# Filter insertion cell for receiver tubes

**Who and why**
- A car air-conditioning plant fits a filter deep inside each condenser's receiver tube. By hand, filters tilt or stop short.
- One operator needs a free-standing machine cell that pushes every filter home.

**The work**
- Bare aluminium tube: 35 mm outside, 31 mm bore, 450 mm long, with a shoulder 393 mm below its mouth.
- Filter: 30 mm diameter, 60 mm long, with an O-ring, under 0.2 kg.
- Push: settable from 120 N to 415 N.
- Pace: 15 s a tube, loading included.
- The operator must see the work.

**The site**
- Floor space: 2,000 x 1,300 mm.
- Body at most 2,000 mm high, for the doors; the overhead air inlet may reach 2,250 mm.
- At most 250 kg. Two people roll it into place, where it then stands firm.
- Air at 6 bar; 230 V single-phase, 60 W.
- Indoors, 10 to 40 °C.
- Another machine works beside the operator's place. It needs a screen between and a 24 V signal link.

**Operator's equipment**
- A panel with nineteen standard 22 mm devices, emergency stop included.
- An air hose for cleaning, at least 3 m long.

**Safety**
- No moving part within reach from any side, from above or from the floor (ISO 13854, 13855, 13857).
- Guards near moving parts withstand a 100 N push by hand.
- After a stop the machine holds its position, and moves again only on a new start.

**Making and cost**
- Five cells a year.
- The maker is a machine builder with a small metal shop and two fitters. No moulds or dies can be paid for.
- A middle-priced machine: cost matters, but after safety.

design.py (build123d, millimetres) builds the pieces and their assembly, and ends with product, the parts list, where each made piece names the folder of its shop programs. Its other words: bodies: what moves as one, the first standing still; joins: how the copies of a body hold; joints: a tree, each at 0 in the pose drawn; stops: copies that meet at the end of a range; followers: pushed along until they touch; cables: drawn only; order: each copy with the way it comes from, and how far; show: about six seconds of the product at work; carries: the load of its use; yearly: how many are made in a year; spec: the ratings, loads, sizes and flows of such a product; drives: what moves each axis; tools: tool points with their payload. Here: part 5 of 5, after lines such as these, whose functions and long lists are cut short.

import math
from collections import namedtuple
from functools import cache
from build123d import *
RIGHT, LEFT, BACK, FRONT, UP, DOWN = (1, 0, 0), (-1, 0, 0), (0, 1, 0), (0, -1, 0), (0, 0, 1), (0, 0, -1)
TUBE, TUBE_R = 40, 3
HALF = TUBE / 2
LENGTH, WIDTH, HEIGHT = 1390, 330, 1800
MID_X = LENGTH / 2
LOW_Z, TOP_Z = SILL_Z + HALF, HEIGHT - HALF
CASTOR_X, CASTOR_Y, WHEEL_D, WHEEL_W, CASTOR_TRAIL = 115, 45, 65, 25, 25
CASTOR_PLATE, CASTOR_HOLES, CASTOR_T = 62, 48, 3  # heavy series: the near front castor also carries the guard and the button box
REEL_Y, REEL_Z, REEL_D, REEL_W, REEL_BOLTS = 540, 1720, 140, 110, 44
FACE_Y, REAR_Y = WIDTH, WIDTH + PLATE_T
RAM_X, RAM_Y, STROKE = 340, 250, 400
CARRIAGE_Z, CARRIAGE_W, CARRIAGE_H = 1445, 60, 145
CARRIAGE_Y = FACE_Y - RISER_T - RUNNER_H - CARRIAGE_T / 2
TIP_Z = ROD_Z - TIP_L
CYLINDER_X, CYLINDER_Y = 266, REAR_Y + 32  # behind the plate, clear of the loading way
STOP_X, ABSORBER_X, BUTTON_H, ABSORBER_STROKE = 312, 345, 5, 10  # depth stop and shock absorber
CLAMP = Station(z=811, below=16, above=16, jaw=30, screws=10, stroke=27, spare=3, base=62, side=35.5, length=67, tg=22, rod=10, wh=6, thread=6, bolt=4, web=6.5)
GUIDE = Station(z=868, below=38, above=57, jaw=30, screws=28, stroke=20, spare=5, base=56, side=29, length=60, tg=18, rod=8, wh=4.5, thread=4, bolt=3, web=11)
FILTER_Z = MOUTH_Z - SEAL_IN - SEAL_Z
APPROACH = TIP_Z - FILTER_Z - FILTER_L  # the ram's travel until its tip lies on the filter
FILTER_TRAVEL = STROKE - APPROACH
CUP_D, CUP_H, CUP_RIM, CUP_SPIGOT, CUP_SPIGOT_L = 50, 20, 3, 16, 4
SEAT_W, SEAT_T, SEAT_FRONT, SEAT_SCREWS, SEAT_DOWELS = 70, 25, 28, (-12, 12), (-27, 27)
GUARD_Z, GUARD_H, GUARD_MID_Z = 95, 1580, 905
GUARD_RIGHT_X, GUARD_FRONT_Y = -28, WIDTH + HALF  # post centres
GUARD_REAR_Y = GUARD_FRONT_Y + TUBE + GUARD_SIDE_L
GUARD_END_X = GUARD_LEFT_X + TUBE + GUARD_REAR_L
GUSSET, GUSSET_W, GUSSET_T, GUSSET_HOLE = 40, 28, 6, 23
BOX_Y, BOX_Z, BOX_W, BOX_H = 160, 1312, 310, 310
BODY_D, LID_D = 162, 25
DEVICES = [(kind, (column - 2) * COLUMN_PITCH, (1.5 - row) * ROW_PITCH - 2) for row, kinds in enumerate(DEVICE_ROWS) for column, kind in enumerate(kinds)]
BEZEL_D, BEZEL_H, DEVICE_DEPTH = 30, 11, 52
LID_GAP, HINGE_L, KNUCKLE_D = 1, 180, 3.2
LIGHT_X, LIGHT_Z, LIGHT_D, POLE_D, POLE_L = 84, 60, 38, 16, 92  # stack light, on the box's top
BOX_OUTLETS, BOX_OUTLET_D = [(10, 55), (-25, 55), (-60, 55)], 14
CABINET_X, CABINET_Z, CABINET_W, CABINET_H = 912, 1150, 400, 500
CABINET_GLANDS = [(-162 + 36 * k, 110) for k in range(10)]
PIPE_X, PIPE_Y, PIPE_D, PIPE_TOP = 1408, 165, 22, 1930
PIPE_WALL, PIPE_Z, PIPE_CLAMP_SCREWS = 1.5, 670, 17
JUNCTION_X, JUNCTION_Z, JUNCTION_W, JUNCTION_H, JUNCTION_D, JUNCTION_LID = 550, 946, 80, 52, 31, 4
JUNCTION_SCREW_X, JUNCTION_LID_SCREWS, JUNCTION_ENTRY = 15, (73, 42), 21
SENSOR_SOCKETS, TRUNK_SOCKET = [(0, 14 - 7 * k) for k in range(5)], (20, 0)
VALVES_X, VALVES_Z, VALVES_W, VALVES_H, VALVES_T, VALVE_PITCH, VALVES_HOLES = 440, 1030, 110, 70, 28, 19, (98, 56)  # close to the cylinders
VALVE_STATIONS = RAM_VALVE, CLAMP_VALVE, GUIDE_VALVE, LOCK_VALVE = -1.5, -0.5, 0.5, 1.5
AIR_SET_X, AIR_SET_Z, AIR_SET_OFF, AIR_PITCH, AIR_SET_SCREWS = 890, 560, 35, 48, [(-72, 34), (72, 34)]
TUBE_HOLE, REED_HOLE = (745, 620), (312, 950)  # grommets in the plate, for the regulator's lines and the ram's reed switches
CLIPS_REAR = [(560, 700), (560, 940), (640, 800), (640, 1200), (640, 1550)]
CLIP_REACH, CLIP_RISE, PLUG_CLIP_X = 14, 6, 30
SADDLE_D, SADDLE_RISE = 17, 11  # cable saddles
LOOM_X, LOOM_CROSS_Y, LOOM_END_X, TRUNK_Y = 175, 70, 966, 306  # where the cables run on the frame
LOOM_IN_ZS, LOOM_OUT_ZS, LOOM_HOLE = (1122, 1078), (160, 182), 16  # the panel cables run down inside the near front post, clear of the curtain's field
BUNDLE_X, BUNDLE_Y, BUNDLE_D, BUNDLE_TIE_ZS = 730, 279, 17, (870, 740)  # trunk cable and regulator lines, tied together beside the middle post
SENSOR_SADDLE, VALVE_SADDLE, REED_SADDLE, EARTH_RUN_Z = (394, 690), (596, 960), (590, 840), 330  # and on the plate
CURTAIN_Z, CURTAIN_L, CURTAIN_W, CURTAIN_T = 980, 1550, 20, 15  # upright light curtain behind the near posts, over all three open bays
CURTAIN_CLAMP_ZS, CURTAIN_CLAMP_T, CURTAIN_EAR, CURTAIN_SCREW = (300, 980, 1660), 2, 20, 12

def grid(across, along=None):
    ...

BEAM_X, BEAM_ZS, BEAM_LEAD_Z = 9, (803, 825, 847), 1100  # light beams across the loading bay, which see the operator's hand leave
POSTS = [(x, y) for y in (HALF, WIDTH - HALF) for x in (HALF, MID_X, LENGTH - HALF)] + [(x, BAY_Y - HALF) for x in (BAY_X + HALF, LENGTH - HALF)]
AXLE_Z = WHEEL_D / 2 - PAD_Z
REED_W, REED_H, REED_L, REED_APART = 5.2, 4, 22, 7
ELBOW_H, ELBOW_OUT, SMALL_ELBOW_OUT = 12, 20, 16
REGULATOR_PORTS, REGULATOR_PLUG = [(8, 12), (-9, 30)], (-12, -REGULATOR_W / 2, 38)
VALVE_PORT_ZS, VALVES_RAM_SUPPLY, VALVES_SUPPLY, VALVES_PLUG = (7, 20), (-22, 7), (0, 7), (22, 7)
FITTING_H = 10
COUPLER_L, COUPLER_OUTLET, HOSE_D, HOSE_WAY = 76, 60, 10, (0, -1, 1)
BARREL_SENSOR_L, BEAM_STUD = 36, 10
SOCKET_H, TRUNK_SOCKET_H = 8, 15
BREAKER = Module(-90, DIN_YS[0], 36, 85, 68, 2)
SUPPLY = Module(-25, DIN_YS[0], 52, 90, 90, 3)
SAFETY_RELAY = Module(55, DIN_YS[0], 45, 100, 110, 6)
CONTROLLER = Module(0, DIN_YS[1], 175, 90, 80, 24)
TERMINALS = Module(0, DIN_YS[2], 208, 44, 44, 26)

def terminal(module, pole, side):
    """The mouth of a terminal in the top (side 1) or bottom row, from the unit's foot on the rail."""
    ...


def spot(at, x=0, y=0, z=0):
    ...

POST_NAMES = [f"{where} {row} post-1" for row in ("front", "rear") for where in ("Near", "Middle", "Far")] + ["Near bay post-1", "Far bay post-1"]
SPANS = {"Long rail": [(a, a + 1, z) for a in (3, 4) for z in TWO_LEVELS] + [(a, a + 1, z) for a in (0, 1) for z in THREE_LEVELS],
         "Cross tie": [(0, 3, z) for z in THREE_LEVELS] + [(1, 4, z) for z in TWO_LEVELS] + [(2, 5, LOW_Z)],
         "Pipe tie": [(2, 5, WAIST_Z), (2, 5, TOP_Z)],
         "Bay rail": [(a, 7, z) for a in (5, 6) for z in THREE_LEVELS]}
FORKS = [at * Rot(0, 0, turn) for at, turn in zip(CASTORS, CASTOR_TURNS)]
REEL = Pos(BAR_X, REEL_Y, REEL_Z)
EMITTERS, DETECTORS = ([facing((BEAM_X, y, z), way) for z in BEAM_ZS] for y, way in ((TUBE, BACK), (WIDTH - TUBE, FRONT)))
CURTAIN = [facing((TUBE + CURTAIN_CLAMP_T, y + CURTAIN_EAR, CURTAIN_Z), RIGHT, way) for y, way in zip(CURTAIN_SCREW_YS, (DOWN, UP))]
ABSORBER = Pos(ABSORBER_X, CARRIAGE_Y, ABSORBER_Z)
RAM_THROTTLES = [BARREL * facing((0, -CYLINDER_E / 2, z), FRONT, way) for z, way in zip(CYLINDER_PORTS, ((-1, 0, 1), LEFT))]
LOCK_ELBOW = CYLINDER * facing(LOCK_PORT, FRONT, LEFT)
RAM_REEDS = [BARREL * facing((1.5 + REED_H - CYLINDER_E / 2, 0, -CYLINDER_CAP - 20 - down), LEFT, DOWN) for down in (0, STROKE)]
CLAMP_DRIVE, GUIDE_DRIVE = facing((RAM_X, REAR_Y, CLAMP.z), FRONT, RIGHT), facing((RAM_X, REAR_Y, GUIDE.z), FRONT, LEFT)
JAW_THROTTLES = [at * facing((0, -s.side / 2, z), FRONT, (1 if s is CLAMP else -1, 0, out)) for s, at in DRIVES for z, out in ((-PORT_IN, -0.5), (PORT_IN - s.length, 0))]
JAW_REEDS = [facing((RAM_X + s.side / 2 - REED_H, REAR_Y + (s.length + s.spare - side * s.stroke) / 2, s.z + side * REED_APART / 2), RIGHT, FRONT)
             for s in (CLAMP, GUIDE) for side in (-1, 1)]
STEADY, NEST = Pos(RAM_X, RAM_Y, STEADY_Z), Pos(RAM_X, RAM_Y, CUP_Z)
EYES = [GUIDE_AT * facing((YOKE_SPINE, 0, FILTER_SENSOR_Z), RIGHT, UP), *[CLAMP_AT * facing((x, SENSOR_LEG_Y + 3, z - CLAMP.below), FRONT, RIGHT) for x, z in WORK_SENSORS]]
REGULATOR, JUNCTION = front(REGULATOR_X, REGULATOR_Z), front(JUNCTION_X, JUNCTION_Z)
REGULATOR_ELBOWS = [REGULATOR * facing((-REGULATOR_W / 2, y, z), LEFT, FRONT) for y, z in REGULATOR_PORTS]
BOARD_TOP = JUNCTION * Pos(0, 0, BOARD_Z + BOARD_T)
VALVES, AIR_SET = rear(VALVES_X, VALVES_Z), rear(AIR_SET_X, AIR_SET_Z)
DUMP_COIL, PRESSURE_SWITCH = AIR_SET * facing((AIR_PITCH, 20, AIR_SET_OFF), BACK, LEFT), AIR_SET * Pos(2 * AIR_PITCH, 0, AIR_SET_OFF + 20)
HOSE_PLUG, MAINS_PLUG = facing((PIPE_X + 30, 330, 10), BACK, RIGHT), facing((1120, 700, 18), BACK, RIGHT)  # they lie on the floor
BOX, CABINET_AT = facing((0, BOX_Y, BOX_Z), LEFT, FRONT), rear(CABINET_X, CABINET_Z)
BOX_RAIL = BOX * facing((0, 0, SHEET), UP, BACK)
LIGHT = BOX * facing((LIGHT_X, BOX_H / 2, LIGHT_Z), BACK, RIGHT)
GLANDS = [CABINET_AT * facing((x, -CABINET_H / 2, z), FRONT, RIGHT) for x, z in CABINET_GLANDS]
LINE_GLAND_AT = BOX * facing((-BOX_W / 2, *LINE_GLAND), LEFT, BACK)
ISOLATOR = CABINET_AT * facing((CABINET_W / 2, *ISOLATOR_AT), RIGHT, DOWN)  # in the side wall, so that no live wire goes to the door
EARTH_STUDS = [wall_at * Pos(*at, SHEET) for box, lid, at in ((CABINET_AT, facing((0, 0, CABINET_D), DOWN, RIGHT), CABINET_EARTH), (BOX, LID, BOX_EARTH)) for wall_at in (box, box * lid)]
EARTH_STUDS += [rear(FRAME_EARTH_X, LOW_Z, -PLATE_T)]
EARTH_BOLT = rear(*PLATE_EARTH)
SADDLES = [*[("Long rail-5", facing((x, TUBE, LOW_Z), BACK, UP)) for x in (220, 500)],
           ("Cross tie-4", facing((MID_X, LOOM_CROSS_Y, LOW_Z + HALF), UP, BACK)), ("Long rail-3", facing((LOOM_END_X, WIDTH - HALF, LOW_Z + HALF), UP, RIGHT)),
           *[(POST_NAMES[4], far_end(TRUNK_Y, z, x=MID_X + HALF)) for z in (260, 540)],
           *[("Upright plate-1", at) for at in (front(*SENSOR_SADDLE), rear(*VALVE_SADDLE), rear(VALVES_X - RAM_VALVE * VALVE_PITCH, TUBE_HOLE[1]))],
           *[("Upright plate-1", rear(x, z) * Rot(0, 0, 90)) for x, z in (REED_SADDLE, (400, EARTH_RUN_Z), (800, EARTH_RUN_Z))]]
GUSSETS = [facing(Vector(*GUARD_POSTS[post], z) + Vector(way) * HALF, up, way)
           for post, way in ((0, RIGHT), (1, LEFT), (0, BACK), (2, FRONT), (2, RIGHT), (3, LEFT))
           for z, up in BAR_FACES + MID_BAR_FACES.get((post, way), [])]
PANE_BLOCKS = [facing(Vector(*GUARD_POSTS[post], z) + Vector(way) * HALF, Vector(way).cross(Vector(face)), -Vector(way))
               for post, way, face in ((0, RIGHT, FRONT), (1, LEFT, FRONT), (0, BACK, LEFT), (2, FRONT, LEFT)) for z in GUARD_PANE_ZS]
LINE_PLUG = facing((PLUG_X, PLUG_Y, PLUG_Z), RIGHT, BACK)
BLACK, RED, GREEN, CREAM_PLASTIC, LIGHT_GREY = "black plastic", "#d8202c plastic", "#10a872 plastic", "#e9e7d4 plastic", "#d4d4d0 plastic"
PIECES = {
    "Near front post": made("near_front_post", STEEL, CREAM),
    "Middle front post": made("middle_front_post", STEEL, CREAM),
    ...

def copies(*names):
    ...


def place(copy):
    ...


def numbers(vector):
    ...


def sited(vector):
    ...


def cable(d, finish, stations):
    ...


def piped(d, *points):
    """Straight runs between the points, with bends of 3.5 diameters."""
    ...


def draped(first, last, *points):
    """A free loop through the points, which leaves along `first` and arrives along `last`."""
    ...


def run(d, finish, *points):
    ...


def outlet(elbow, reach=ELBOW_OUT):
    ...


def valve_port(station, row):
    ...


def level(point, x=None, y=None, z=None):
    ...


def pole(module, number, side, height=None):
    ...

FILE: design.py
def into_cabinet(entry, number, z, shift=0):
    """Up through a gland of the cabinet from height z, and into a terminal."""
    x, depth = CABINET_GLANDS[entry]
    inside = spot(CABINET_AT, x + shift, 25 - CABINET_H / 2, depth)
    return [level(inside, z=z), inside, pole(TERMINALS, number, -1, depth), pole(TERMINALS, number, -1)]


def box_pole(number, side, height=None):
    x, y, z = terminal(TERMINALS, number, side)
    return spot(BOX_RAIL, x, y, height or z - 2)


def out_of_box(entry, number, side, z, shift=0, rise=0):
    x, depth = BOX_OUTLETS[entry]
    inside = spot(BOX, x + shift, 14 - BOX_H / 2, depth + rise)
    return [box_pole(number, side), box_pole(number, side, depth + 32), inside, level(inside, z=z)]


def in_loom(u, v, entry, number, shift=0):
    """Along the sill and under the plate to the cabinet, u above and v beside the middle of the saddles."""
    z = LOW_Z + HALF + SADDLE_RISE + u
    return [(LOOM_X + u, LOOM_Y + v, LOW_Z + u), (560, LOOM_Y + v, LOW_Z + u), (640, LOOM_CROSS_Y + v, z), (LOOM_END_X - v, LOOM_CROSS_Y + v, z),
            (LOOM_END_X - v, REAR_Y, z), *into_cabinet(entry, number, z, shift)]


def link(finish, start, end, height, d=2.5):
    return run(d, finish, pole(*start), pole(*start, height), pole(*end, height), pole(*end))


def jaw_tubes(station, near, far):
    """The near elbow is turned off the plate, so that its tube clears the yoke's screws."""
    first, second = valve_port(station, 0), valve_port(station, 1)
    knee, near, far = outlet(near, 3 * SMALL_ELBOW_OUT), outlet(near, SMALL_ELBOW_OUT), outlet(far, SMALL_ELBOW_OUT)
    return [run(4, TUBING, first, level(first, z=near.Z), knee, near),
            run(4, TUBING, second, level(second, z=far.Z + 65), level(second, y=far.Y, z=far.Z + 30), level(far, x=second.X), far)]


def regulator_line(d, finish, start, lane, tied, through, *points):
    """From the thrust regulator in a free loop over the junction box, down with the trunk cable and through the plate."""
    tied, hole = Vector(BUNDLE_X + tied[0], BUNDLE_Y + tied[1]), Vector(TUBE_HOLE[0] + through[0], FACE_Y, TUBE_HOLE[1] + through[1])
    loop = draped(DOWN, DOWN, start, (525, lane, 1275), (450, lane, 1235), (430, lane, 1150), (436, lane, 1040), (490, lane, 988), (580, lane - 6, 984),
                  (672, lane - 34, 960), level(tied, z=BUNDLE_TIE_ZS[0] + 15))
    return cable(d, finish, loop + piped(d, level(tied, z=BUNDLE_TIE_ZS[0]), level(tied, z=BUNDLE_TIE_ZS[1] - 20), level(hole, y=tied.Y, z=hole.Z + 50),
                                         level(hole, y=tied.Y), level(hole, y=REAR_Y + AIR_SET_OFF), *points))


def panel_cable(k, u):
    """From the button box into the near front post, down inside it, and out into the loom."""
    top, bottom, x, y = LOOM_IN_ZS[k], LOOM_OUT_ZS[k], HALF - 9 + 9 * k, HALF - 11 + 8 * k
    return run(8, RUBBER, *out_of_box(k, 3, 2 * k - 1, 1118 - 12 * k), (HALF, 70, top + 2), (HALF + 2, y, top), (HALF + 4, y, top - 60), (HALF + 4, y, 280),
               (x, HALF, 230), (x, HALF, bottom - 3 * k), (75, HALF, bottom), (125, LOOM_Y, bottom - 10), *in_loom(u, 0, 2 + k, 6 + 3 * k))


def ram_reed_lead(k):
    """Up beside the cylinder, through the plate and over the steady to the junction box."""
    out, hole = spot(RAM_REEDS[k], -9, 0, 14 + 3 * k), Vector(REED_HOLE[0], FACE_Y, REED_HOLE[1] + 1.1 - 2.2 * k)
    return sensor_lead(k, spot(RAM_REEDS[k], -9, 0, REED_H + 1), out, level(out, z=hole.Z - 15), level(hole, y=REAR_Y + 14), level(hole, y=FACE_Y - 12), level(hole, x=400, y=FACE_Y - 12))


def eye_lead(k, *points):
    """In a loop from a part sensor, and up the plate beside the yokes."""
    lane = Vector(SENSOR_SADDLE[0] + 3 * (k - 1), FACE_Y - SADDLE_RISE, SENSOR_SADDLE[1] - 90)
    return sensor_lead(2 + k, spot(EYES[k], z=BARREL_SENSOR_L), *points, lane, level(lane, z=JUNCTION_Z - 12))


def sensor_lead(number, *points):
    """Through the junction box's gland and into a socket."""
    x, y = SENSOR_SOCKETS[number]
    entry = spot(JUNCTION, -JUNCTION_W / 2 + 9, y / 4.7, JUNCTION_ENTRY + (1.2 if number % 2 else -1.2))
    return run(2, RUBBER, *points, level(entry, x=JUNCTION_X - 85), entry,
               spot(JUNCTION, x, y, JUNCTION_D - 3), spot(BOARD_TOP, x, y, SOCKET_H))


def beam_leads(sensors, side, across, *points):
    """From the button box through a grommet, three abreast, and down inside the post."""
    leads = []
    for k, at in enumerate(sensors):
        beside = Vector(across) * 1.2 * (k - 1) + Vector(0, 0, 1.1 if k == 1 else -0.6)
        leads.append(run(2, RUBBER, *out_of_box(2, k, side, BEAM_LEAD_Z, -1.2 * side, 2.2 * (k - 1)), *[Vector(point) + beside for point in points],
                         spot(at, z=2.5 * k - BEAM_STUD - 13), spot(at, z=-BEAM_STUD)))
    return leads


def device_lead(number, x, y, side):
    """The lid's leads hang in one bundle along its hinge, and twist there as it opens."""
    back = BODY_D + LID_D - DEVICE_DEPTH
    row, column = divmod(2 * number + (side > 0), 7)
    bundle = [spot(BOX, BOX_W / 2 - 12 - 2.2 * column, end * (HINGE_L / 2 + 15), back - 6 - 2.2 * row) for end in (1, -1)]
    return run(2, RED if side > 0 else BLUE, *[spot(BOX, x, y + 13 * side, back + z) for z in (2, -15)], bundle[0] + Vector(0, 20), *bundle,
               bundle[1] + Vector(25, 25), box_pole(number, side, 70), box_pole(number, side))


def earth_wire(stud, *points, rise=70):
    return run(2.5, EARTH, *points, *[spot(stud, 0, 45, rise)] * bool(rise), spot(stud, 0, 45, 3.6), spot(stud, 0, 13, 3.6))


def reed_lead(k):
    start, out, lane = spot(JAW_REEDS[k], -9, 0, REED_H + 1), spot(JAW_REEDS[k], -9, 0, 20), REAR_Y + 80 + 4 * k
    held = Vector(REED_SADDLE[0], SADDLE_Y, REED_SADDLE[1] + 2.2 * k - 3.3)
    return run(2, RUBBER, start, out, level(out, y=lane), level(held, x=480, y=lane), held - Vector(20, 0), held + Vector(20, 0), *into_cabinet(9, 22 + k, held.Z, 2.2 * k - 3.3))


def down_to_cabinet(top, bottom, entry, number):
    """Down the plate's back through a saddle, and out over the air tubes."""
    x = VALVE_SADDLE[0]
    return [(x, SADDLE_Y, top), (x, SADDLE_Y, VALVE_SADDLE[1] - 50), (x, SADDLE_Y + 50, bottom), *into_cabinet(entry, number, bottom)]


RUBBER, TUBING, GREY, BLUE, BROWN, EARTH = "black rubber", "black plastic", "#8c8c8c rubber", "#2850c0 plastic", "#6b4226 plastic", "#7fb030 plastic"
LANE_Y = REAR_Y + CLIP_RISE  # tubes lie flat on the plate's back
SADDLE_Y, LOOM_Y, TRUNK_X = REAR_Y + SADDLE_RISE, TUBE + SADDLE_RISE, MID_X + HALF + SADDLE_RISE
MAIN_X, REEL_TUBE_X = CLIPS_REAR[0][0] - CLIP_REACH, CLIPS_REAR[-1][0] - CLIP_REACH
REEL_TUBE_Z = 1585  # it bends off the plate under the upper rear pane
AIR_IN, AIR_OUT = (spot(AIR_SET, side * 2.5 * AIR_PITCH, 0, AIR_SET_OFF) for side in (-1, 1))
REEL_BRANCH, RAM_BRANCH = (spot(AIR_SET, x, 22, AIR_SET_OFF) for x in (0, 2 * AIR_PITCH))
RAM_FEED, VALVE_FEED, VALVE_PLUG = (spot(VALVES, -VALVES_W / 2 - 2, *port) for port in (VALVES_RAM_SUPPLY, VALVES_SUPPLY, VALVES_PLUG))
HOSE_Z = PIPE_TOP + FITTING_H + COUPLER_OUTLET
RAM_DOWN, RAM_UP = (outlet(at) for at in RAM_THROTTLES)
UNLOCK = outlet(LOCK_ELBOW, SMALL_ELBOW_OUT)
CURTAIN_ENDS = [level(spot(at, z=CURTAIN_T / 2), z=CURTAIN_Z - CURTAIN_L / 2) for at in CURTAIN]
SWITCH_POLES = [[spot(ISOLATOR, x, y, z - DEVICE_DEPTH) for z in (0, -20)] for y in (-13, 13) for x in (-4, 4)]

# Air, 0.6 MPa, not oiled: riser > lockable shut-off > filter-regulator > branch to the hose reel > soft-start and dump valve > pressure switch > manifold.
#   The ram's valve has a supply of its own through the thrust regulator, which the controller sets from 0.15 to 0.6 MPa (104 to 415 N).
#   Pilot air, rod lock and jaws take the full pressure, whatever the thrust.
#   With no current every valve springs to exhaust: no cylinder keeps pressure, and the rod lock holds the ram where it is, both ways.
#   The jaws are metered in and the ram in and out, so none leaps from an empty cylinder. A stroke needs a new start command.
#   After a stop part-way the regulator fills the ram's lower side to 0.04 MPa only, which just carries its weight; then the lock is freed,
#   and the ram goes home at 0.15 MPa. The lower side gets the working pressure only once the top reed switch is on.
AIR_LINES = [
    cable(HOSE_D, "#b4b4b8 rubber", [((PIPE_X, PIPE_Y - 2, HOSE_Z + 2), HOSE_WAY), ((PIPE_X, PIPE_Y - 12, HOSE_Z + 12), HOSE_WAY), ((PIPE_X, PIPE_Y - 37, HOSE_Z + 22), FRONT)]
          + draped(DOWN, BACK, (PIPE_X, PIPE_Y - 74, HOSE_Z - 20), (PIPE_X, 102, 1800), (PIPE_X, 124, 1140), (PIPE_X + 10, 130, 300), (PIPE_X + 25, 170, 60), (PIPE_X + 30, 270, 12), spot(HOSE_PLUG))),
    run(8, TUBING, (PIPE_X, PIPE_Y, PIPE_Z - 22), (PIPE_X, PIPE_Y, AIR_SET_Z), level(AIR_IN, x=PIPE_X), AIR_IN),
    run(8, TUBING, AIR_OUT, level(AIR_OUT, x=680), (620, LANE_Y, AIR_SET_Z), (MAIN_X, LANE_Y, AIR_SET_Z), (MAIN_X, LANE_Y, VALVE_FEED.Z), VALVE_FEED),
    run(8, "#e6c43c plastic", REEL_BRANCH, level(REEL_BRANCH, z=670), (REEL_TUBE_X, LANE_Y, 670), (REEL_TUBE_X, LANE_Y, REEL_TUBE_Z), (REEL_TUBE_X - 70, REEL_Y, REEL_TUBE_Z),
        (REEL_TUBE_X - 70, REEL_Y, REEL_Z), spot(REEL, REEL_W / 2 + 6)),
    regulator_line(6, TUBING, spot(REGULATOR_ELBOWS[0], ELBOW_OUT, 0, ELBOW_H), 318, (3.5, 3.2), (3.5, 2), level(RAM_BRANCH, z=TUBE_HOLE[1] + 2), RAM_BRANCH),
    regulator_line(6, TUBING, spot(REGULATOR_ELBOWS[1], ELBOW_OUT, 0, ELBOW_H), 308, (3.5, -3.2), (-3.5, 2), (MAIN_X - 16, REAR_Y + AIR_SET_OFF, TUBE_HOLE[1] + 2),
                   (MAIN_X - 16, LANE_Y, 760), level(RAM_FEED, x=MAIN_X - 16), RAM_FEED),
    run(6, TUBING, valve_port(RAM_VALVE, 1), level(valve_port(RAM_VALVE, 1), z=970), level(valve_port(RAM_VALVE, 1), y=RAM_DOWN.Y, z=RAM_DOWN.Z + 24), RAM_DOWN + Vector(24, 0, 24), RAM_DOWN),
    run(6, TUBING, valve_port(RAM_VALVE, 0), level(valve_port(RAM_VALVE, 0), z=RAM_UP.Z + 90), level(RAM_UP, x=valve_port(RAM_VALVE, 0).X), RAM_UP),
    run(4, TUBING, valve_port(LOCK_VALVE, 1), level(valve_port(LOCK_VALVE, 1), z=950), level(UNLOCK, x=320), UNLOCK),
    *jaw_tubes(CLAMP_VALVE, *JAW_THROTTLES[:2]), *jaw_tubes(GUIDE_VALVE, *JAW_THROTTLES[2:])]

# Supply rails
#   230 V, 0.4 A: mains plug > terminals > main switch > 3 A breaker > power supply.
#   Earth: three linked terminals > power supply, cabinet, its lid, plate and frame; a core of the first panel cable > button box and its lid.
#   24 V, 2.5 A: power supply > controller (0.35 A), safety relay and light curtain (0.4 A), thrust regulator (0.13 A), beams and sensors (0.2 A), lamps and buzzer (0.25 A).
#   24 V safe, first group, 0.16 A: safety relay > all coils of the manifold. The stop button and the light curtain cut it.
#   24 V safe, second group, 85 mA: safety relay > dump valve. Only the stop button cuts it, and the pressure switch must show it vented before a reset.
# Stopping: curtain 20 ms, relay 15, valves 20, rod lock or jaw exhaust 30; for these 85 ms ISO 13855 asks 170 mm.
#   The drive bar's slot is 203 mm behind the beams, the depth stop and the jaws 253 and more.
# Loads and inputs
#   Ram, clamp and guide valves, six coils of 40 mA: controller outputs 0-5; rod lock valve 40 mA: output 14; valve cable, gland 8.
#   Dump valve 85 mA: safety relay, gland 7. Pressure switch: the relay's feedback loop and input 0, gland 7. Thrust regulator: analogue output, gland 9.
#   Ram's reed switches, filter and receiver sensors: sensor board > trunk cable, gland 6 > inputs 1-5.
#   Reed switches of clamp and guide: inputs 6-9, gland 10. Light curtain: safety relay and input 10, gland 5.
#   Buttons and selectors: inputs 11-23; light beams: inputs 24-26; first panel cable, gland 3.
#   Lamps, buzzer and stack light: outputs 6-13; stop button: safety relay; second panel cable, gland 4.
# A cable of several cores is drawn to the first of its terminal blocks only
WIRING = [
    run(8, RUBBER, spot(MAINS_PLUG), spot(MAINS_PLUG, z=-80), level(spot(GLANDS[0]), z=spot(MAINS_PLUG).Z), spot(GLANDS[0], z=-6)),
    *[run(2.5, colour, *into_cabinet(0, k, spot(GLANDS[0]).Z, 2.6 * (k - 1))) for k, colour in enumerate((BROWN, BLUE, EARTH))],
    *[run(2.5, colour, pole(TERMINALS, k, 1), pole(TERMINALS, k, 1, 113), *SWITCH_POLES[k][::-1]) for k, colour in enumerate((BROWN, BLUE))],
    *[run(2.5, colour, *SWITCH_POLES[k + 2], pole(BREAKER, k, -1, 100), pole(BREAKER, k, -1)) for k, colour in enumerate((BROWN, BLUE))],
    *[link(colour, (BREAKER, k, 1), (SUPPLY, k, 1), 112 + 6 * k) for k, colour in enumerate((BROWN, BLUE))],
    link(EARTH, (TERMINALS, 4, 1), (SUPPLY, 2, 1), 126),
    *[earth_wire(stud, pole(TERMINALS, 2 + k, 1), pole(TERMINALS, 2 + k, 1, 70 + 45 * k)) for k, stud in enumerate(EARTH_STUDS[:2])],
    *[earth_wire(stud, box_pole(4, side), box_pole(4, side, 90 - 20 * side)) for side, stud in zip((1, -1), EARTH_STUDS[2:4])],
    earth_wire(EARTH_STUDS[4], *into_cabinet(1, 3, 250, -1.5)[::-1]),
    earth_wire(EARTH_BOLT * Pos(0, 0, -1), *into_cabinet(1, 4, EARTH_RUN_Z + 60, 1.5)[::-1], *[(x, SADDLE_Y, EARTH_RUN_Z) for x in (1020, 360)], rise=0),
    *[link(colour, (SUPPLY, k, -1), (CONTROLLER, 4 + k, 1), 118) for k, colour in enumerate((RED, BLUE))],
    link(BLUE, (SUPPLY, 2, -1), (SAFETY_RELAY, 0, -1), 135, 4), link(BLUE, (SAFETY_RELAY, 1, -1), (CONTROLLER, 12, 1), 135, 4),
    *[link(BLUE, (SAFETY_RELAY, 2 + k, -1), (TERMINALS, number, 1), 155 - 5 * k, 4) for k, number in enumerate((10, 12, 17, 20))],
    *[link(BLUE, (CONTROLLER, number - 2, -1), (TERMINALS, number, 1), 105, 4) for number in (6, 9, 13, 15, 18, 19, 21, 22, 23, 24, 25)],
    *[run(4, RUBBER, spot(at, 0, 16, 15), spot(at, 0, 50, 15), *into_cabinet(6, 17 + k, 700, 4.4 * k - 2.2)) for k, at in enumerate((DUMP_COIL, PRESSURE_SWITCH))],
    *[panel_cable(k, u) for k, u in enumerate((-4.1, 4.1))],
    run(4, RUBBER, CURTAIN_ENDS[0], level(CURTAIN_ENDS[0], y=LOOM_Y - 5.5, z=LOW_Z), *in_loom(0, -5.5, 4, 12, -2.2)),
    run(4, RUBBER, CURTAIN_ENDS[1], level(CURTAIN_ENDS[1], z=165), level(CURTAIN_ENDS[1], y=250, z=LOW_Z), level(CURTAIN_ENDS[1], y=LOOM_Y + 5.5, z=LOW_Z), *in_loom(0, 5.5, 4, 13, 2.2)),
    run(9, RUBBER, spot(JUNCTION, TRUNK_SOCKET[0] + 1.2, 0, JUNCTION_ENTRY), spot(JUNCTION, 78, 0, JUNCTION_ENTRY), (668, 280, 940), (TRUNK_X, 280, 900),
        (TRUNK_X, 280, 660), (TRUNK_X, TRUNK_Y, 570), (TRUNK_X, TRUNK_Y, 209), *into_cabinet(5, 15, 209)),  # between the far slot bar and the plate
    run(6, GREY, VALVE_PLUG, *down_to_cabinet(VALVE_PLUG.Z, 780, 7, 19)),
    regulator_line(4, RUBBER, spot(REGULATOR, *REGULATOR_PLUG) - Vector(0, 0, 12), 300, (-2, -5.8), (0, -4), *into_cabinet(8, 21, TUBE_HOLE[1] - 4)),
    *[reed_lead(k) for k in range(4)],
    *[ram_reed_lead(k) for k in range(2)],
    eye_lead(0, spot(EYES[0], z=70), (495, 248, 800), (535, 245, 680), (500, 290, 570)),
    *[eye_lead(k, spot(EYES[k], z=BARREL_SENSOR_L + 12), spot(EYES[k], 4, -35, BARREL_SENSOR_L + 8), spot(EYES[k], 50, -150, 20), (410, 280, 560)) for k in (1, 2)],
    *beam_leads(EMITTERS, -1, RIGHT, (HALF, 90, BEAM_LEAD_Z + 10), (HALF, 60, BEAM_LEAD_Z), (HALF, 16, BEAM_LEAD_Z)),
    *beam_leads(DETECTORS, 1, BACK, (-45, 275, BEAM_LEAD_Z - 25), (-30, WIDTH - HALF, BEAM_LEAD_Z), (24, WIDTH - HALF, BEAM_LEAD_Z)),
    *[device_lead(23 - k, x, y, side) for k, (_, x, y) in enumerate(DEVICES) for side in (-1, 1)],
    run(4, RUBBER, spot(LIGHT, z=POLE_L), spot(LIGHT, z=-35), box_pole(25, -1, 66), box_pole(25, -1)),
    run(6, GREY, spot(LINE_GLAND_AT), spot(LINE_GLAND_AT, z=-66), box_pole(24, 1, 66), box_pole(24, 1)),
    # The line cable carries the handshake with the next machine; its plug is parked in the guard.
    cable(18, GREY, [(spot(LINE_GLAND_AT), BACK)]
          + draped(BACK, RIGHT, spot(LINE_GLAND_AT, z=50), (-105, 455, 1335), (-165, 490, 1240), (-255, 490, 1060), (-228, 500, 945), (-150, 512, 900), spot(LINE_PLUG, z=-22)))]


# ---------------------------------------------------------------- order of assembly

def put(names, way=None, travel=60):
    return {"put": names, "from": sited(way), "travel": travel} if way else {"put": names}


def moved(names, *path):
    return {"put": names, "path": [sited(move) for move in path]}


def group(name, *steps):
    return {"group": name, "steps": list(steps)}


def driven(names, travel=40, sign=1):
    """Each goes in along its own axis."""
    ways = {}
    for copy in names:
        ways.setdefault(tuple(numbers(place(copy).z_axis.direction * sign)), []).append(copy)
    return [put(together, way, travel) for way, together in ways.items()]


def cornered(names, travel=0):
    """Into the corners of the guard on the diagonal, and then along their own axes."""
    paths = {}
    for copy, corner in zip(names, 2 * GUSSETS):
        moves = [place(copy).z_axis.direction * travel] * bool(travel) + [spot(corner, GUSSET, 0, GUSSET) - corner.position]
        paths.setdefault(tuple(tuple(numbers(move)) for move in moves), []).append(copy)
    return [moved(together, *path) for path, together in paths.items()]


def earthing(number):
    return [step for name in ("stud", "ring terminal", "nut") for step in driven([f"Earth {name}-{number}"], 200)]


def slid(names, way, end):
    """Slot nuts go in from the open end of their groove, the deepest first."""
    depths = {}
    for copy in names:
        depths.setdefault(round(place(copy).position.dot(Vector(way))), []).append(copy)
    return [put(depths[depth], way, end - depth + 20) for depth in sorted(depths)]


BEZELS = copies("Button bezel", "Lamp bezel", "Selector bezel", "Emergency stop bezel", "Buzzer")
CAPS = copies("Green button", "Red button", "Yellow button", "Black button", "Green lens", "Red lens", "White lens", "Selector knob", "Emergency stop button")
BLOCKS = copies("Button contacts", "Lamp terminals", "Selector contacts", "Emergency stop contacts", "Buzzer terminals")
MODULES = copies("Circuit breaker", "Power supply", "Safety relay", "Controller") + ["Terminal row-2"]
LONG_RAILS, CROSS_TIES, BAY_RAILS, BAR_NUTS = copies("Long rail"), copies("Cross tie"), copies("Bay rail"), copies("Bar slot nut")
ROOF_RAILS = [LONG_RAILS[1], LONG_RAILS[6]]

ORDER = [
    put(POST_NAMES[:1]), put(CROSS_TIES[:3] + copies("Box strap"), BACK), put(POST_NAMES[3:4], BACK), put(["Sill bar-1"], RIGHT),
    put(LONG_RAILS[:2] + LONG_RAILS[4:7], RIGHT), put(["Near slot bar-1"], BACK), put([POST_NAMES[1], POST_NAMES[4]], RIGHT), put(CROSS_TIES[3:5], RIGHT),
    put(LONG_RAILS[2:4] + LONG_RAILS[7:], RIGHT), put(["Far slot bar-1"], BACK), put([POST_NAMES[2], POST_NAMES[5]], RIGHT), put(CROSS_TIES[5:] + copies("Pipe tie"), RIGHT),
    put(BAY_RAILS[:3] + BAY_RAILS[6:], BACK), put(POST_NAMES[6:], BACK), put(BAY_RAILS[3:6], BACK),
    put(["Reel bar tie-1"], LEFT), put(copies("Post cap", "Reel bar"), UP), put(copies("Pane pad"), BACK), put(copies("Floor sheet"), DOWN), put(copies("Castor pad"), DOWN), *earthing(5),
    *driven(copies("Rivet nut", "Panel rivet nut")), *driven(copies("Grommet", "Loom grommet", "Beam emitter", "Beam detector")),
    *driven(copies("Curtain clamp")), *driven(copies("Curtain screw")), *driven(copies("Curtain emitter", "Curtain detector")),
    *driven(copies("Cable saddle")[:2] + copies("Cable saddle")[4:6]), moved(copies("Cable saddle")[2:4], (0, 0, 40), (60, 0, 0), (0, -400, 0)),
    put(copies("Castor plate", "Castor fork", "Castor wheel"), DOWN),
    *[moved(copies("Castor screw")[k::4], (0, 0, -14), (2 * x, 2 * y, 0)) for k, (x, y) in enumerate(grid(CASTOR_HOLES))],
    put(copies("Foot nut"), DOWN), put(copies("Levelling foot"), DOWN),
    put(["Upright plate-1"], BACK), *driven(copies("Plate screw", "Tube grommet", "Lead grommet")), *driven(copies("Plate dowel")),
    put(["Rear pane-1"], FRONT), put(copies("Rear pane block"), FRONT), *driven(copies("Rear block screw")), *driven(copies("Rear pane screw")),
    moved(["Upper rear pane-1"], (0, 60, 0), (0, 0, -60), (-LENGTH, 0, 0)), *driven(copies("Upper pane screw")),
    *driven(copies("Cable saddle")[6:] + ["Earth bolt-1"]), *driven(["Earth bolt terminal-1"]), *driven(["Earth bolt nut-1"]),
    group("clamp yoke", put(["Clamp yoke-1"]), put(["Pin bush-1"], BACK)), group("guide yoke", put(["Guide yoke-1"]), put(["Pin bush-2"], BACK)),
    put(["@clamp yoke"], FRONT), put(["@guide yoke"], FRONT), put(copies("Riser bar", "Nest bracket"), FRONT), *driven(copies("Tooling screw")),
    put(["Guide spacer-1"], BACK), put(copies("Clamp cylinder", "Clamp piston rod"), BACK), put(copies("Guide cylinder", "Guide piston rod"), BACK), *driven(copies("Reed switch")[2:], 6),
    *driven(copies("Clamp cylinder screw", "Guide cylinder screw"), 80), put(["Clamp spacer-1"], FRONT, 150),
    put(copies("Moving jaw", "Moving sleeve half"), LEFT, 80), *driven(copies("Clamp rod washer", "Guide rod washer"), 150),
    *driven(copies("Clamp rod screw", "Guide rod screw"), 150), *driven(copies("Shoulder screw"), 80),
    put(["Pin cover-1"], BACK, 90), *driven(copies("Pin cover screw"), 90),
    put(copies("Fixed jaw", "Fixed sleeve half"), LEFT, 80), *driven(copies("Jaw screw")),
    put(["Nest cup-1"], UP), *driven(["Cup screw-1"]), moved(["Fork pillar-1"], (0, 0, -120), (0, -400, 0)), put(["Receiver fork-1"], DOWN), *driven(["Fork screw-1"]),
    moved(["Sensor bracket-1"], (0, 0, -20), (0, -100, 0)), moved(copies("Sensor bracket screw"), (0, 0, -12), (0, -400, 0)), *driven(copies("Sensor nut")), *driven(copies("Part sensor")),
    group("steady", put(["Steady plate-1"]), put(["Steady bush-1"], UP)), put(["@steady"], FRONT, 150),
    put(["Profile rail-1"], FRONT), *driven(copies("Rail screw")),
    group("stop", put(["Stop bracket-1"]), put(copies("Stop nut", "Absorber nut"), UP), put(["Stop bolt-1"], UP), put(copies("Absorber body", "Absorber plunger"), UP)),
    put(["@stop"], FRONT, 120), *driven(copies("Bracket screw")),
    group("ram", put(["Ram plate-1"]), put(copies("Rail carriage"), BACK), *driven(copies("Carriage screw", "Ram dowel")), put(["Rest button-1"], DOWN),
          put(["Ram block-1"], FRONT), *driven(copies("Ram screw"), 60), put(["Rod holder-1"], DOWN), put(["Push rod-1"], DOWN), *driven(["Set screw-1"])),
    moved(["@ram"], (0, 0, 155), (0, -400, 0)), *driven(copies("Steady screw"), 22),  # the steady is tightened on the rod
    moved(["Pusher tip-1"], (0, 0, -25), (-150, 0, 0)),
    group("drive", put(copies("Ram cylinder", "Rod lock", "Ram piston rod")), put(["Cylinder bracket-1"], UP, 490), *driven(copies("Cylinder screw")),
          put(["Rod nut-1"], UP), put(["Floating joint-1"], UP), put(["Drive bar-1"], UP), *driven(copies("Ram speed controller", "Lock elbow") + copies("Reed switch")[:2])),
    put(["@drive"], BACK, 120), *driven(copies("Cylinder bracket screw", "Drive bar screw")),
    *driven(copies("Cover standoff")), put(["Drive cover-1"], BACK, 80), *driven(copies("Cover screw")),
    *driven(copies("Jaw speed controller"), 20),
    put(copies("Thrust regulator", "Junction box"), FRONT), *driven(copies("Regulator screw", "Junction screw"), 100),
    *driven(copies("Push-in elbow", "Junction gland"), 20),
    group("board", put(["Sensor board-1"]), put(copies("Sensor socket", "Trunk socket"), FRONT)), put(["@board"], FRONT), *driven(copies("Board screw")),
    put(["Junction lid-1"], FRONT), *driven(copies("Junction lid screw")),
    put(["Valve manifold-1"], BACK), *driven(copies("Manifold screw")), put(copies("Solenoid valve", "Lock valve"), BACK), *driven(copies("Valve screw")),
    put(copies("Air set", "Air bowl", "Shut-off knob", "Pressure knob", "Dump valve coil", "Pressure switch"), BACK),
    put(copies("Tube clip"), BACK), *driven(copies("Air set screw", "Clip screw"), 100), {"put": copies("Cable tie"), "in_place": "tied"},
    put(copies("Reel case", "Reel drum"), DOWN), *driven(copies("Reel bolt")),
    group("guard", put(["Guard post-1"]), put(copies("Guard front bar"), RIGHT), put(copies("Guard side bar"), BACK),
          *slid(BAR_NUTS[:4], RIGHT, GUARD_RIGHT_X), *slid(BAR_NUTS[4:8], BACK, GUARD_REAR_Y), put(["Guard post-2"], RIGHT), put(["Guard post-3"], BACK),
          put(copies("Guard rear bar"), RIGHT), *slid([*BAR_NUTS[8:], "Pane slot nut-1"], RIGHT, GUARD_END_X), put(["Guard post-4"], RIGHT),
          *slid(copies("Post slot nut") + copies("Pane slot nut")[1:], UP, GUARD_Z + GUARD_H),
          *cornered(copies("Corner bracket")), *cornered(copies("Corner screw"), 30),
          *[put(copies("Pane block")[k:k + 3], -PANE_BLOCKS[k].x_axis.direction, 40) for k in range(0, len(PANE_BLOCKS), 3)], *driven(copies("Pane block screw"), 50),
          put(["Plug clip-1"], FRONT), put(copies("Line plug", "Line plug ring"), LEFT), *driven(copies("Guard fitting screw")),
          put(["Guard front pane-1"], FRONT), put(["Guard side pane-1"], LEFT), put(["Guard rear pane-1"], BACK), *driven(copies("Guard pane screw"))),
    group("button box", put(["Button box-1"]), put(copies("Lid strip"), LEFT), *earthing(3),
          put(copies("Light pole", "Light body", "Green tier", "Amber tier", "Red tier", "Light cap"), UP),
          *driven(copies("Box grommet", "Line gland")), *driven(copies("Gland nut")[:1] + copies("Line gland nut"))),
    group("cabinet", put(["Cabinet-1"]), *earthing(1), put(copies("Main switch bezel", "Main switch knob"), LEFT), put(["Main switch contacts-1"], RIGHT),
          *driven(copies("Cable gland")), *driven(copies("Gland nut")[1:])),
    put(["@button box"], LEFT), put(["@cabinet"], BACK), *driven(copies("Box screw", "Cabinet screw"), 200), *driven(copies("Mounting rail"), 200),
    *driven(copies("Box rail screw", "Mounting rail screw"), 200), *driven(["Terminal row-1", *MODULES], 200),
    group("button lid", put(["Button lid-1"]), put(["Lid hinge-1"], RIGHT), *earthing(4),
          put(BEZELS + CAPS, LEFT), put(BLOCKS, RIGHT), put(["Title plate-1"], LEFT), *driven(["Title screw-1"]), *driven(["Title nut-1"])),
    group("cabinet lid", put(["Cabinet lid-1"]), *earthing(2)),
    put(["@button lid"], LEFT), put(["@cabinet lid"], BACK), *driven(copies("Lid screw")),
    put(["@guard"], BACK, 100), put(copies("Guard bracket"), LEFT), *driven(copies("Guard bracket screw")), *driven(copies("Guard frame screw")),
    put(["Lower panel-1", "Front pane-1"], FRONT), put(["Front pane-2"], FRONT),
    put(copies("End panel", "End pane"), RIGHT), put(copies("Roof pane", "Ram roof pane"), UP), *driven(copies("Panel screw", "Pane screw")),
    put(copies("Pipe clamp")[:2], RIGHT), put(["Air pipe-1"], RIGHT), put(copies("Pipe clamp")[2:], RIGHT), *driven(copies("Pipe clamp screw"), 60),
    *driven(copies("Pipe fitting")), *driven(copies("Air coupler", "Push-in fitting")), put(copies("Hose plug", "Mains plug"), UP),
    # The work goes in under the waist tie, is stood in the cup, and is swung upright into the fork and the jaws.
    group("filter", put(["Filter-1"]), put(["Filter seal-1"], DOWN)), group("work", put(["Receiver-1"]), put(["@filter"], UP)),
    {**moved(["@work"], (-120, 0, 0), (0, 0, -175), (-450, 0, 0)),
     "turn": {"at": sited(spot(NEST, -SEAT_W / 2, 0, CUP_H)), "axis": sited(FRONT), "angle": 12}}]


def tube_of(nut):
    at = place(nut).position
    posts = [name for name, (x, y) in zip(POST_NAMES, POSTS) if math.hypot(at.X - x, at.Y - y) < TUBE]
    return posts[0] if posts else min(copies("Pipe tie") + ROOF_RAILS, key=lambda tie: (place(tie).position - at).length)

# The metal threads of the ram and the jaws are put together with medium thread lock; the settings have lock nuts.
JOINS = [
    *[[f"{name}-{k + 1}", POST_NAMES[post], "weld"] for name, spans in SPANS.items() for k, span in enumerate(spans) for post in span[:2]],  # MIG, all round
    *[[rail, other, "weld"] for rail, long_rail in zip(BAY_RAILS[6:], LONG_RAILS) for other in (long_rail, POST_NAMES[6])],
    *[[cap, post, "weld"] for cap, post in zip(copies("Post cap"), POST_NAMES)],
    *[[pad, other, "weld"] for pad, post, rail in zip(copies("Castor pad"), (0, 2, 6, 7), (LONG_RAILS[4], LONG_RAILS[7], BAY_RAILS[3], BAY_RAILS[3])) for other in (POST_NAMES[post], rail)],
    *[[strap, POST_NAMES[post], "weld"] for strap in copies("Box strap") for post in (0, 3)],
    *[[sheet, LONG_RAILS[rail], "weld"] for sheet, rails in zip(copies("Floor sheet"), ((0, 4), (2, 7))) for rail in rails],
    ["Sill bar-1", CROSS_TIES[0], "weld"], ["Near slot bar-1", LONG_RAILS[0], "weld"], ["Far slot bar-1", LONG_RAILS[2], "weld"],
    *[["Reel bar-1", rail, "weld"] for rail in (*ROOF_RAILS, "Reel bar tie-1")], ["Reel bar tie-1", POST_NAMES[6], "weld"],
    *[[pad, tube, "weld"] for pad, tube in zip(copies("Pane pad"), 3 * [LONG_RAILS[1]] + [POST_NAMES[4]] + 3 * [LONG_RAILS[3]])],
    *[[strip, "Button box-1", "weld"] for strip in copies("Lid strip")], ["Lid hinge-1", "Button lid-1", "weld"],  # spot welds
    *[[stud, sheet, "weld"] for stud, sheet in zip(copies("Earth stud"), [*copies("Cabinet", "Cabinet lid", "Button box", "Button lid"), LONG_RAILS[2]])],  # stud welds, masked from the powder
    *[[nut, tube_of(nut), "crimp"] for nut in copies("Rivet nut", "Panel rivet nut")],  # their necks fold up behind the wall; the fold isn't drawn
    *[[dowel, "Upright plate-1", "press"] for dowel in copies("Plate dowel")],
    *[[pin, "Ram plate-1", "press"] for pin in copies("Ram dowel")],
    ["Pin bush-1", "Clamp yoke-1", "press"], ["Pin bush-2", "Guide yoke-1", "press"], ["Steady bush-1", "Steady plate-1", "press"],
    *[[reed, f"{name} cylinder-1", "clamp"] for reed, name in zip(copies("Reed switch"), ("Ram", "Ram", "Clamp", "Clamp", "Guide", "Guide"))],  # each by its own screw under the slot's lips
    *[[saddle, seat, "glue"] for saddle, (seat, _) in zip(copies("Cable saddle"), SADDLES)],  # self-adhesive
    *[[socket, "Sensor board-1", "solder"] for socket in copies("Sensor socket", "Trunk socket")],
    *[[unit, f"Mounting rail-{rail}", "snap"] for unit, rail in zip(["Terminal row-1", *MODULES], (1, 2, 2, 2, 3, 4))],
    *[["Air pipe-1", half, "clamp"] for half in copies("Pipe clamp")], *[[end, "Air pipe-1", "crimp"] for end in copies("Pipe fitting")],
    *[[clip, f"Curtain {'emitter' if k < len(CURTAIN_CLAMP_ZS) else 'detector'}-1", "clamp"] for k, clip in enumerate(copies("Curtain clamp"))],
    ["Line plug-1", "Plug clip-1", "clamp"], ["Receiver-1", "Nest cup-1", "rests"], ["Receiver-1", "Receiver fork-1", "snap"]]


def joint(name, kind, on, moves, at, axis, **more):
    return {"name": name, "type": kind, "on": on, "moves": moves, "at": sited(at), "axis": sited(axis), **more}


product = {
    "name": "Filter insertion machine cell",
    "yearly": 5,
    "pieces": PIECES,
    "bodies": {
        "frame": [],
        "ram": copies("Ram plate", "Rail carriage", "Carriage screw", "Ram dowel", "Ram block", "Ram screw", "Rod holder", "Set screw", "Push rod", "Pusher tip",
                      "Rest button", "Drive bar", "Drive bar screw", "Floating joint", "Rod nut", "Ram piston rod"),
        "clamp jaw": [*copies("Moving jaw", "Clamp spacer", "Clamp rod washer", "Clamp rod screw", "Clamp piston rod"), "Shoulder screw-1"],
        "guide jaw": [*copies("Moving sleeve half", "Guide spacer", "Guide rod washer", "Guide rod screw", "Guide piston rod"), "Shoulder screw-2"],
        "plunger": ["Absorber plunger-1"],
        "filter": copies("Filter", "Filter seal"),
        **{f"castor {part} {k + 1}": [f"Castor {part}-{k + 1}"] for k in range(len(FORKS)) for part in ("fork", "wheel")}},
    "joins": JOINS,
    "joints": [
        joint("insertion", "slide", "frame", "ram", (CYLINDER_X, CARRIAGE_Y, CARRIAGE_Z), DOWN, range=[0, STROKE]),
        joint("clamp", "slide", "frame", "clamp jaw", spot(CLAMP_DRIVE), FRONT, range=[0, CLAMP.stroke]),  # with no receiver it runs on by its spare stroke and stays clear of the tip
        joint("filter guide", "slide", "frame", "guide jaw", spot(GUIDE_DRIVE), FRONT, range=[0, GUIDE.stroke]),
        joint("absorber", "slide", "frame", "plunger", spot(ABSORBER), DOWN, range=[0, ABSORBER_STROKE]),
        # The filter is the workpiece: the tip pushes it down the receiver, and its own seal keeps it wherever it is left.
        joint("filter travel", "slide", "frame", "filter", (RAM_X, RAM_Y, FILTER_Z), DOWN, range=[-APPROACH, FILTER_TRAVEL], holds_by=["Filter seal-1", "Receiver-1"]),
        *[joint(f"castor swivel {k + 1}", "hinge", "frame", f"castor fork {k + 1}", spot(at, z=-10), UP) for k, at in enumerate(FORKS)],
        *[joint(f"castor wheel {k + 1}", "hinge", f"castor fork {k + 1}", f"castor wheel {k + 1}", spot(at, -CASTOR_TRAIL, 0, AXLE_Z), at.y_axis.direction) for k, at in enumerate(FORKS)]],
    "stops": [{"joint": "insertion", "at": STROKE, "between": ["Rest button-1", "Stop bolt-1"]},
              {"joint": "clamp", "at": CLAMP.stroke, "between": ["Moving jaw-1", "Receiver-1"]},
              {"joint": "filter guide", "at": GUIDE.stroke, "between": ["Guide spacer-1", "Guide yoke-1"]},
              {"joint": "filter travel", "at": -APPROACH, "between": ["Filter-1", "Pusher tip-1"]},
              {"joint": "filter travel", "at": FILTER_TRAVEL, "between": ["Filter-1", "Receiver-1"]}],
    "followers": [{"joint": "absorber", "between": ["Absorber plunger-1", "Ram plate-1"], "toward": -1}],
    # Forces at 0.5 and 0.6 MPa; the ram works on the rod side, and its brake is the rod lock.
    "drives": [{"joint": "insertion", "by": ["Ram cylinder-1", "Ram piston rod-1"], "rated": 346, "peak": 415, "speed": 250, "brake": True},
               {"joint": "clamp", "by": ["Clamp cylinder-1", "Clamp piston rod-1"], "rated": 157, "peak": 188, "speed": 100, "brake": False},
               {"joint": "filter guide", "by": ["Guide cylinder-1", "Guide piston rod-1"], "rated": 100, "peak": 121, "speed": 100, "brake": False}],
    "tools": [{"on": "Pusher tip-1", "at": sited((RAM_X, RAM_Y, TIP_Z)), "payload_kg": 0.2}],
    "cables": AIR_LINES + WIRING,  # the air lines are polyurethane tubes in push-in fittings
    "order": ORDER,
    "show": [{"light": True, "seconds": 0.3}, {"move": {"clamp": CLAMP.stroke}, "seconds": 0.5}, {"move": {"filter guide": GUIDE.stroke}, "seconds": 0.5},
             {"move": {"insertion": APPROACH}, "seconds": 0.4}, {"move": {"insertion": STROKE, "filter travel": FILTER_TRAVEL}, "seconds": 2.4},
             {"move": {"insertion": 0}, "seconds": 1.8},  # the filter stays in the receiver
             {"move": {"clamp": 0, "filter guide": 0}, "seconds": 0.5}],
    "carries": [{"on": ["Nest cup-1"], "newtons": 465}],  # the ram's thrust, its weight and the work's
    "spec": {"grams": 214000,
             "volts": 230, "watts": 60,
             "flows": [{"of": "air", "bar": 6, "in": sited((PIPE_X, PIPE_Y, HOSE_Z - 5)), "out": sited((PIPE_X, PIPE_Y, PIPE_Z - 25)), "bore": 6}],  # the riser; tubes lead on from it
             "loads": [{"on": "Pusher tip-1", "newtons": 415, "way": UP}, {"in": "Air pipe-1", "bar": 6}]},
}
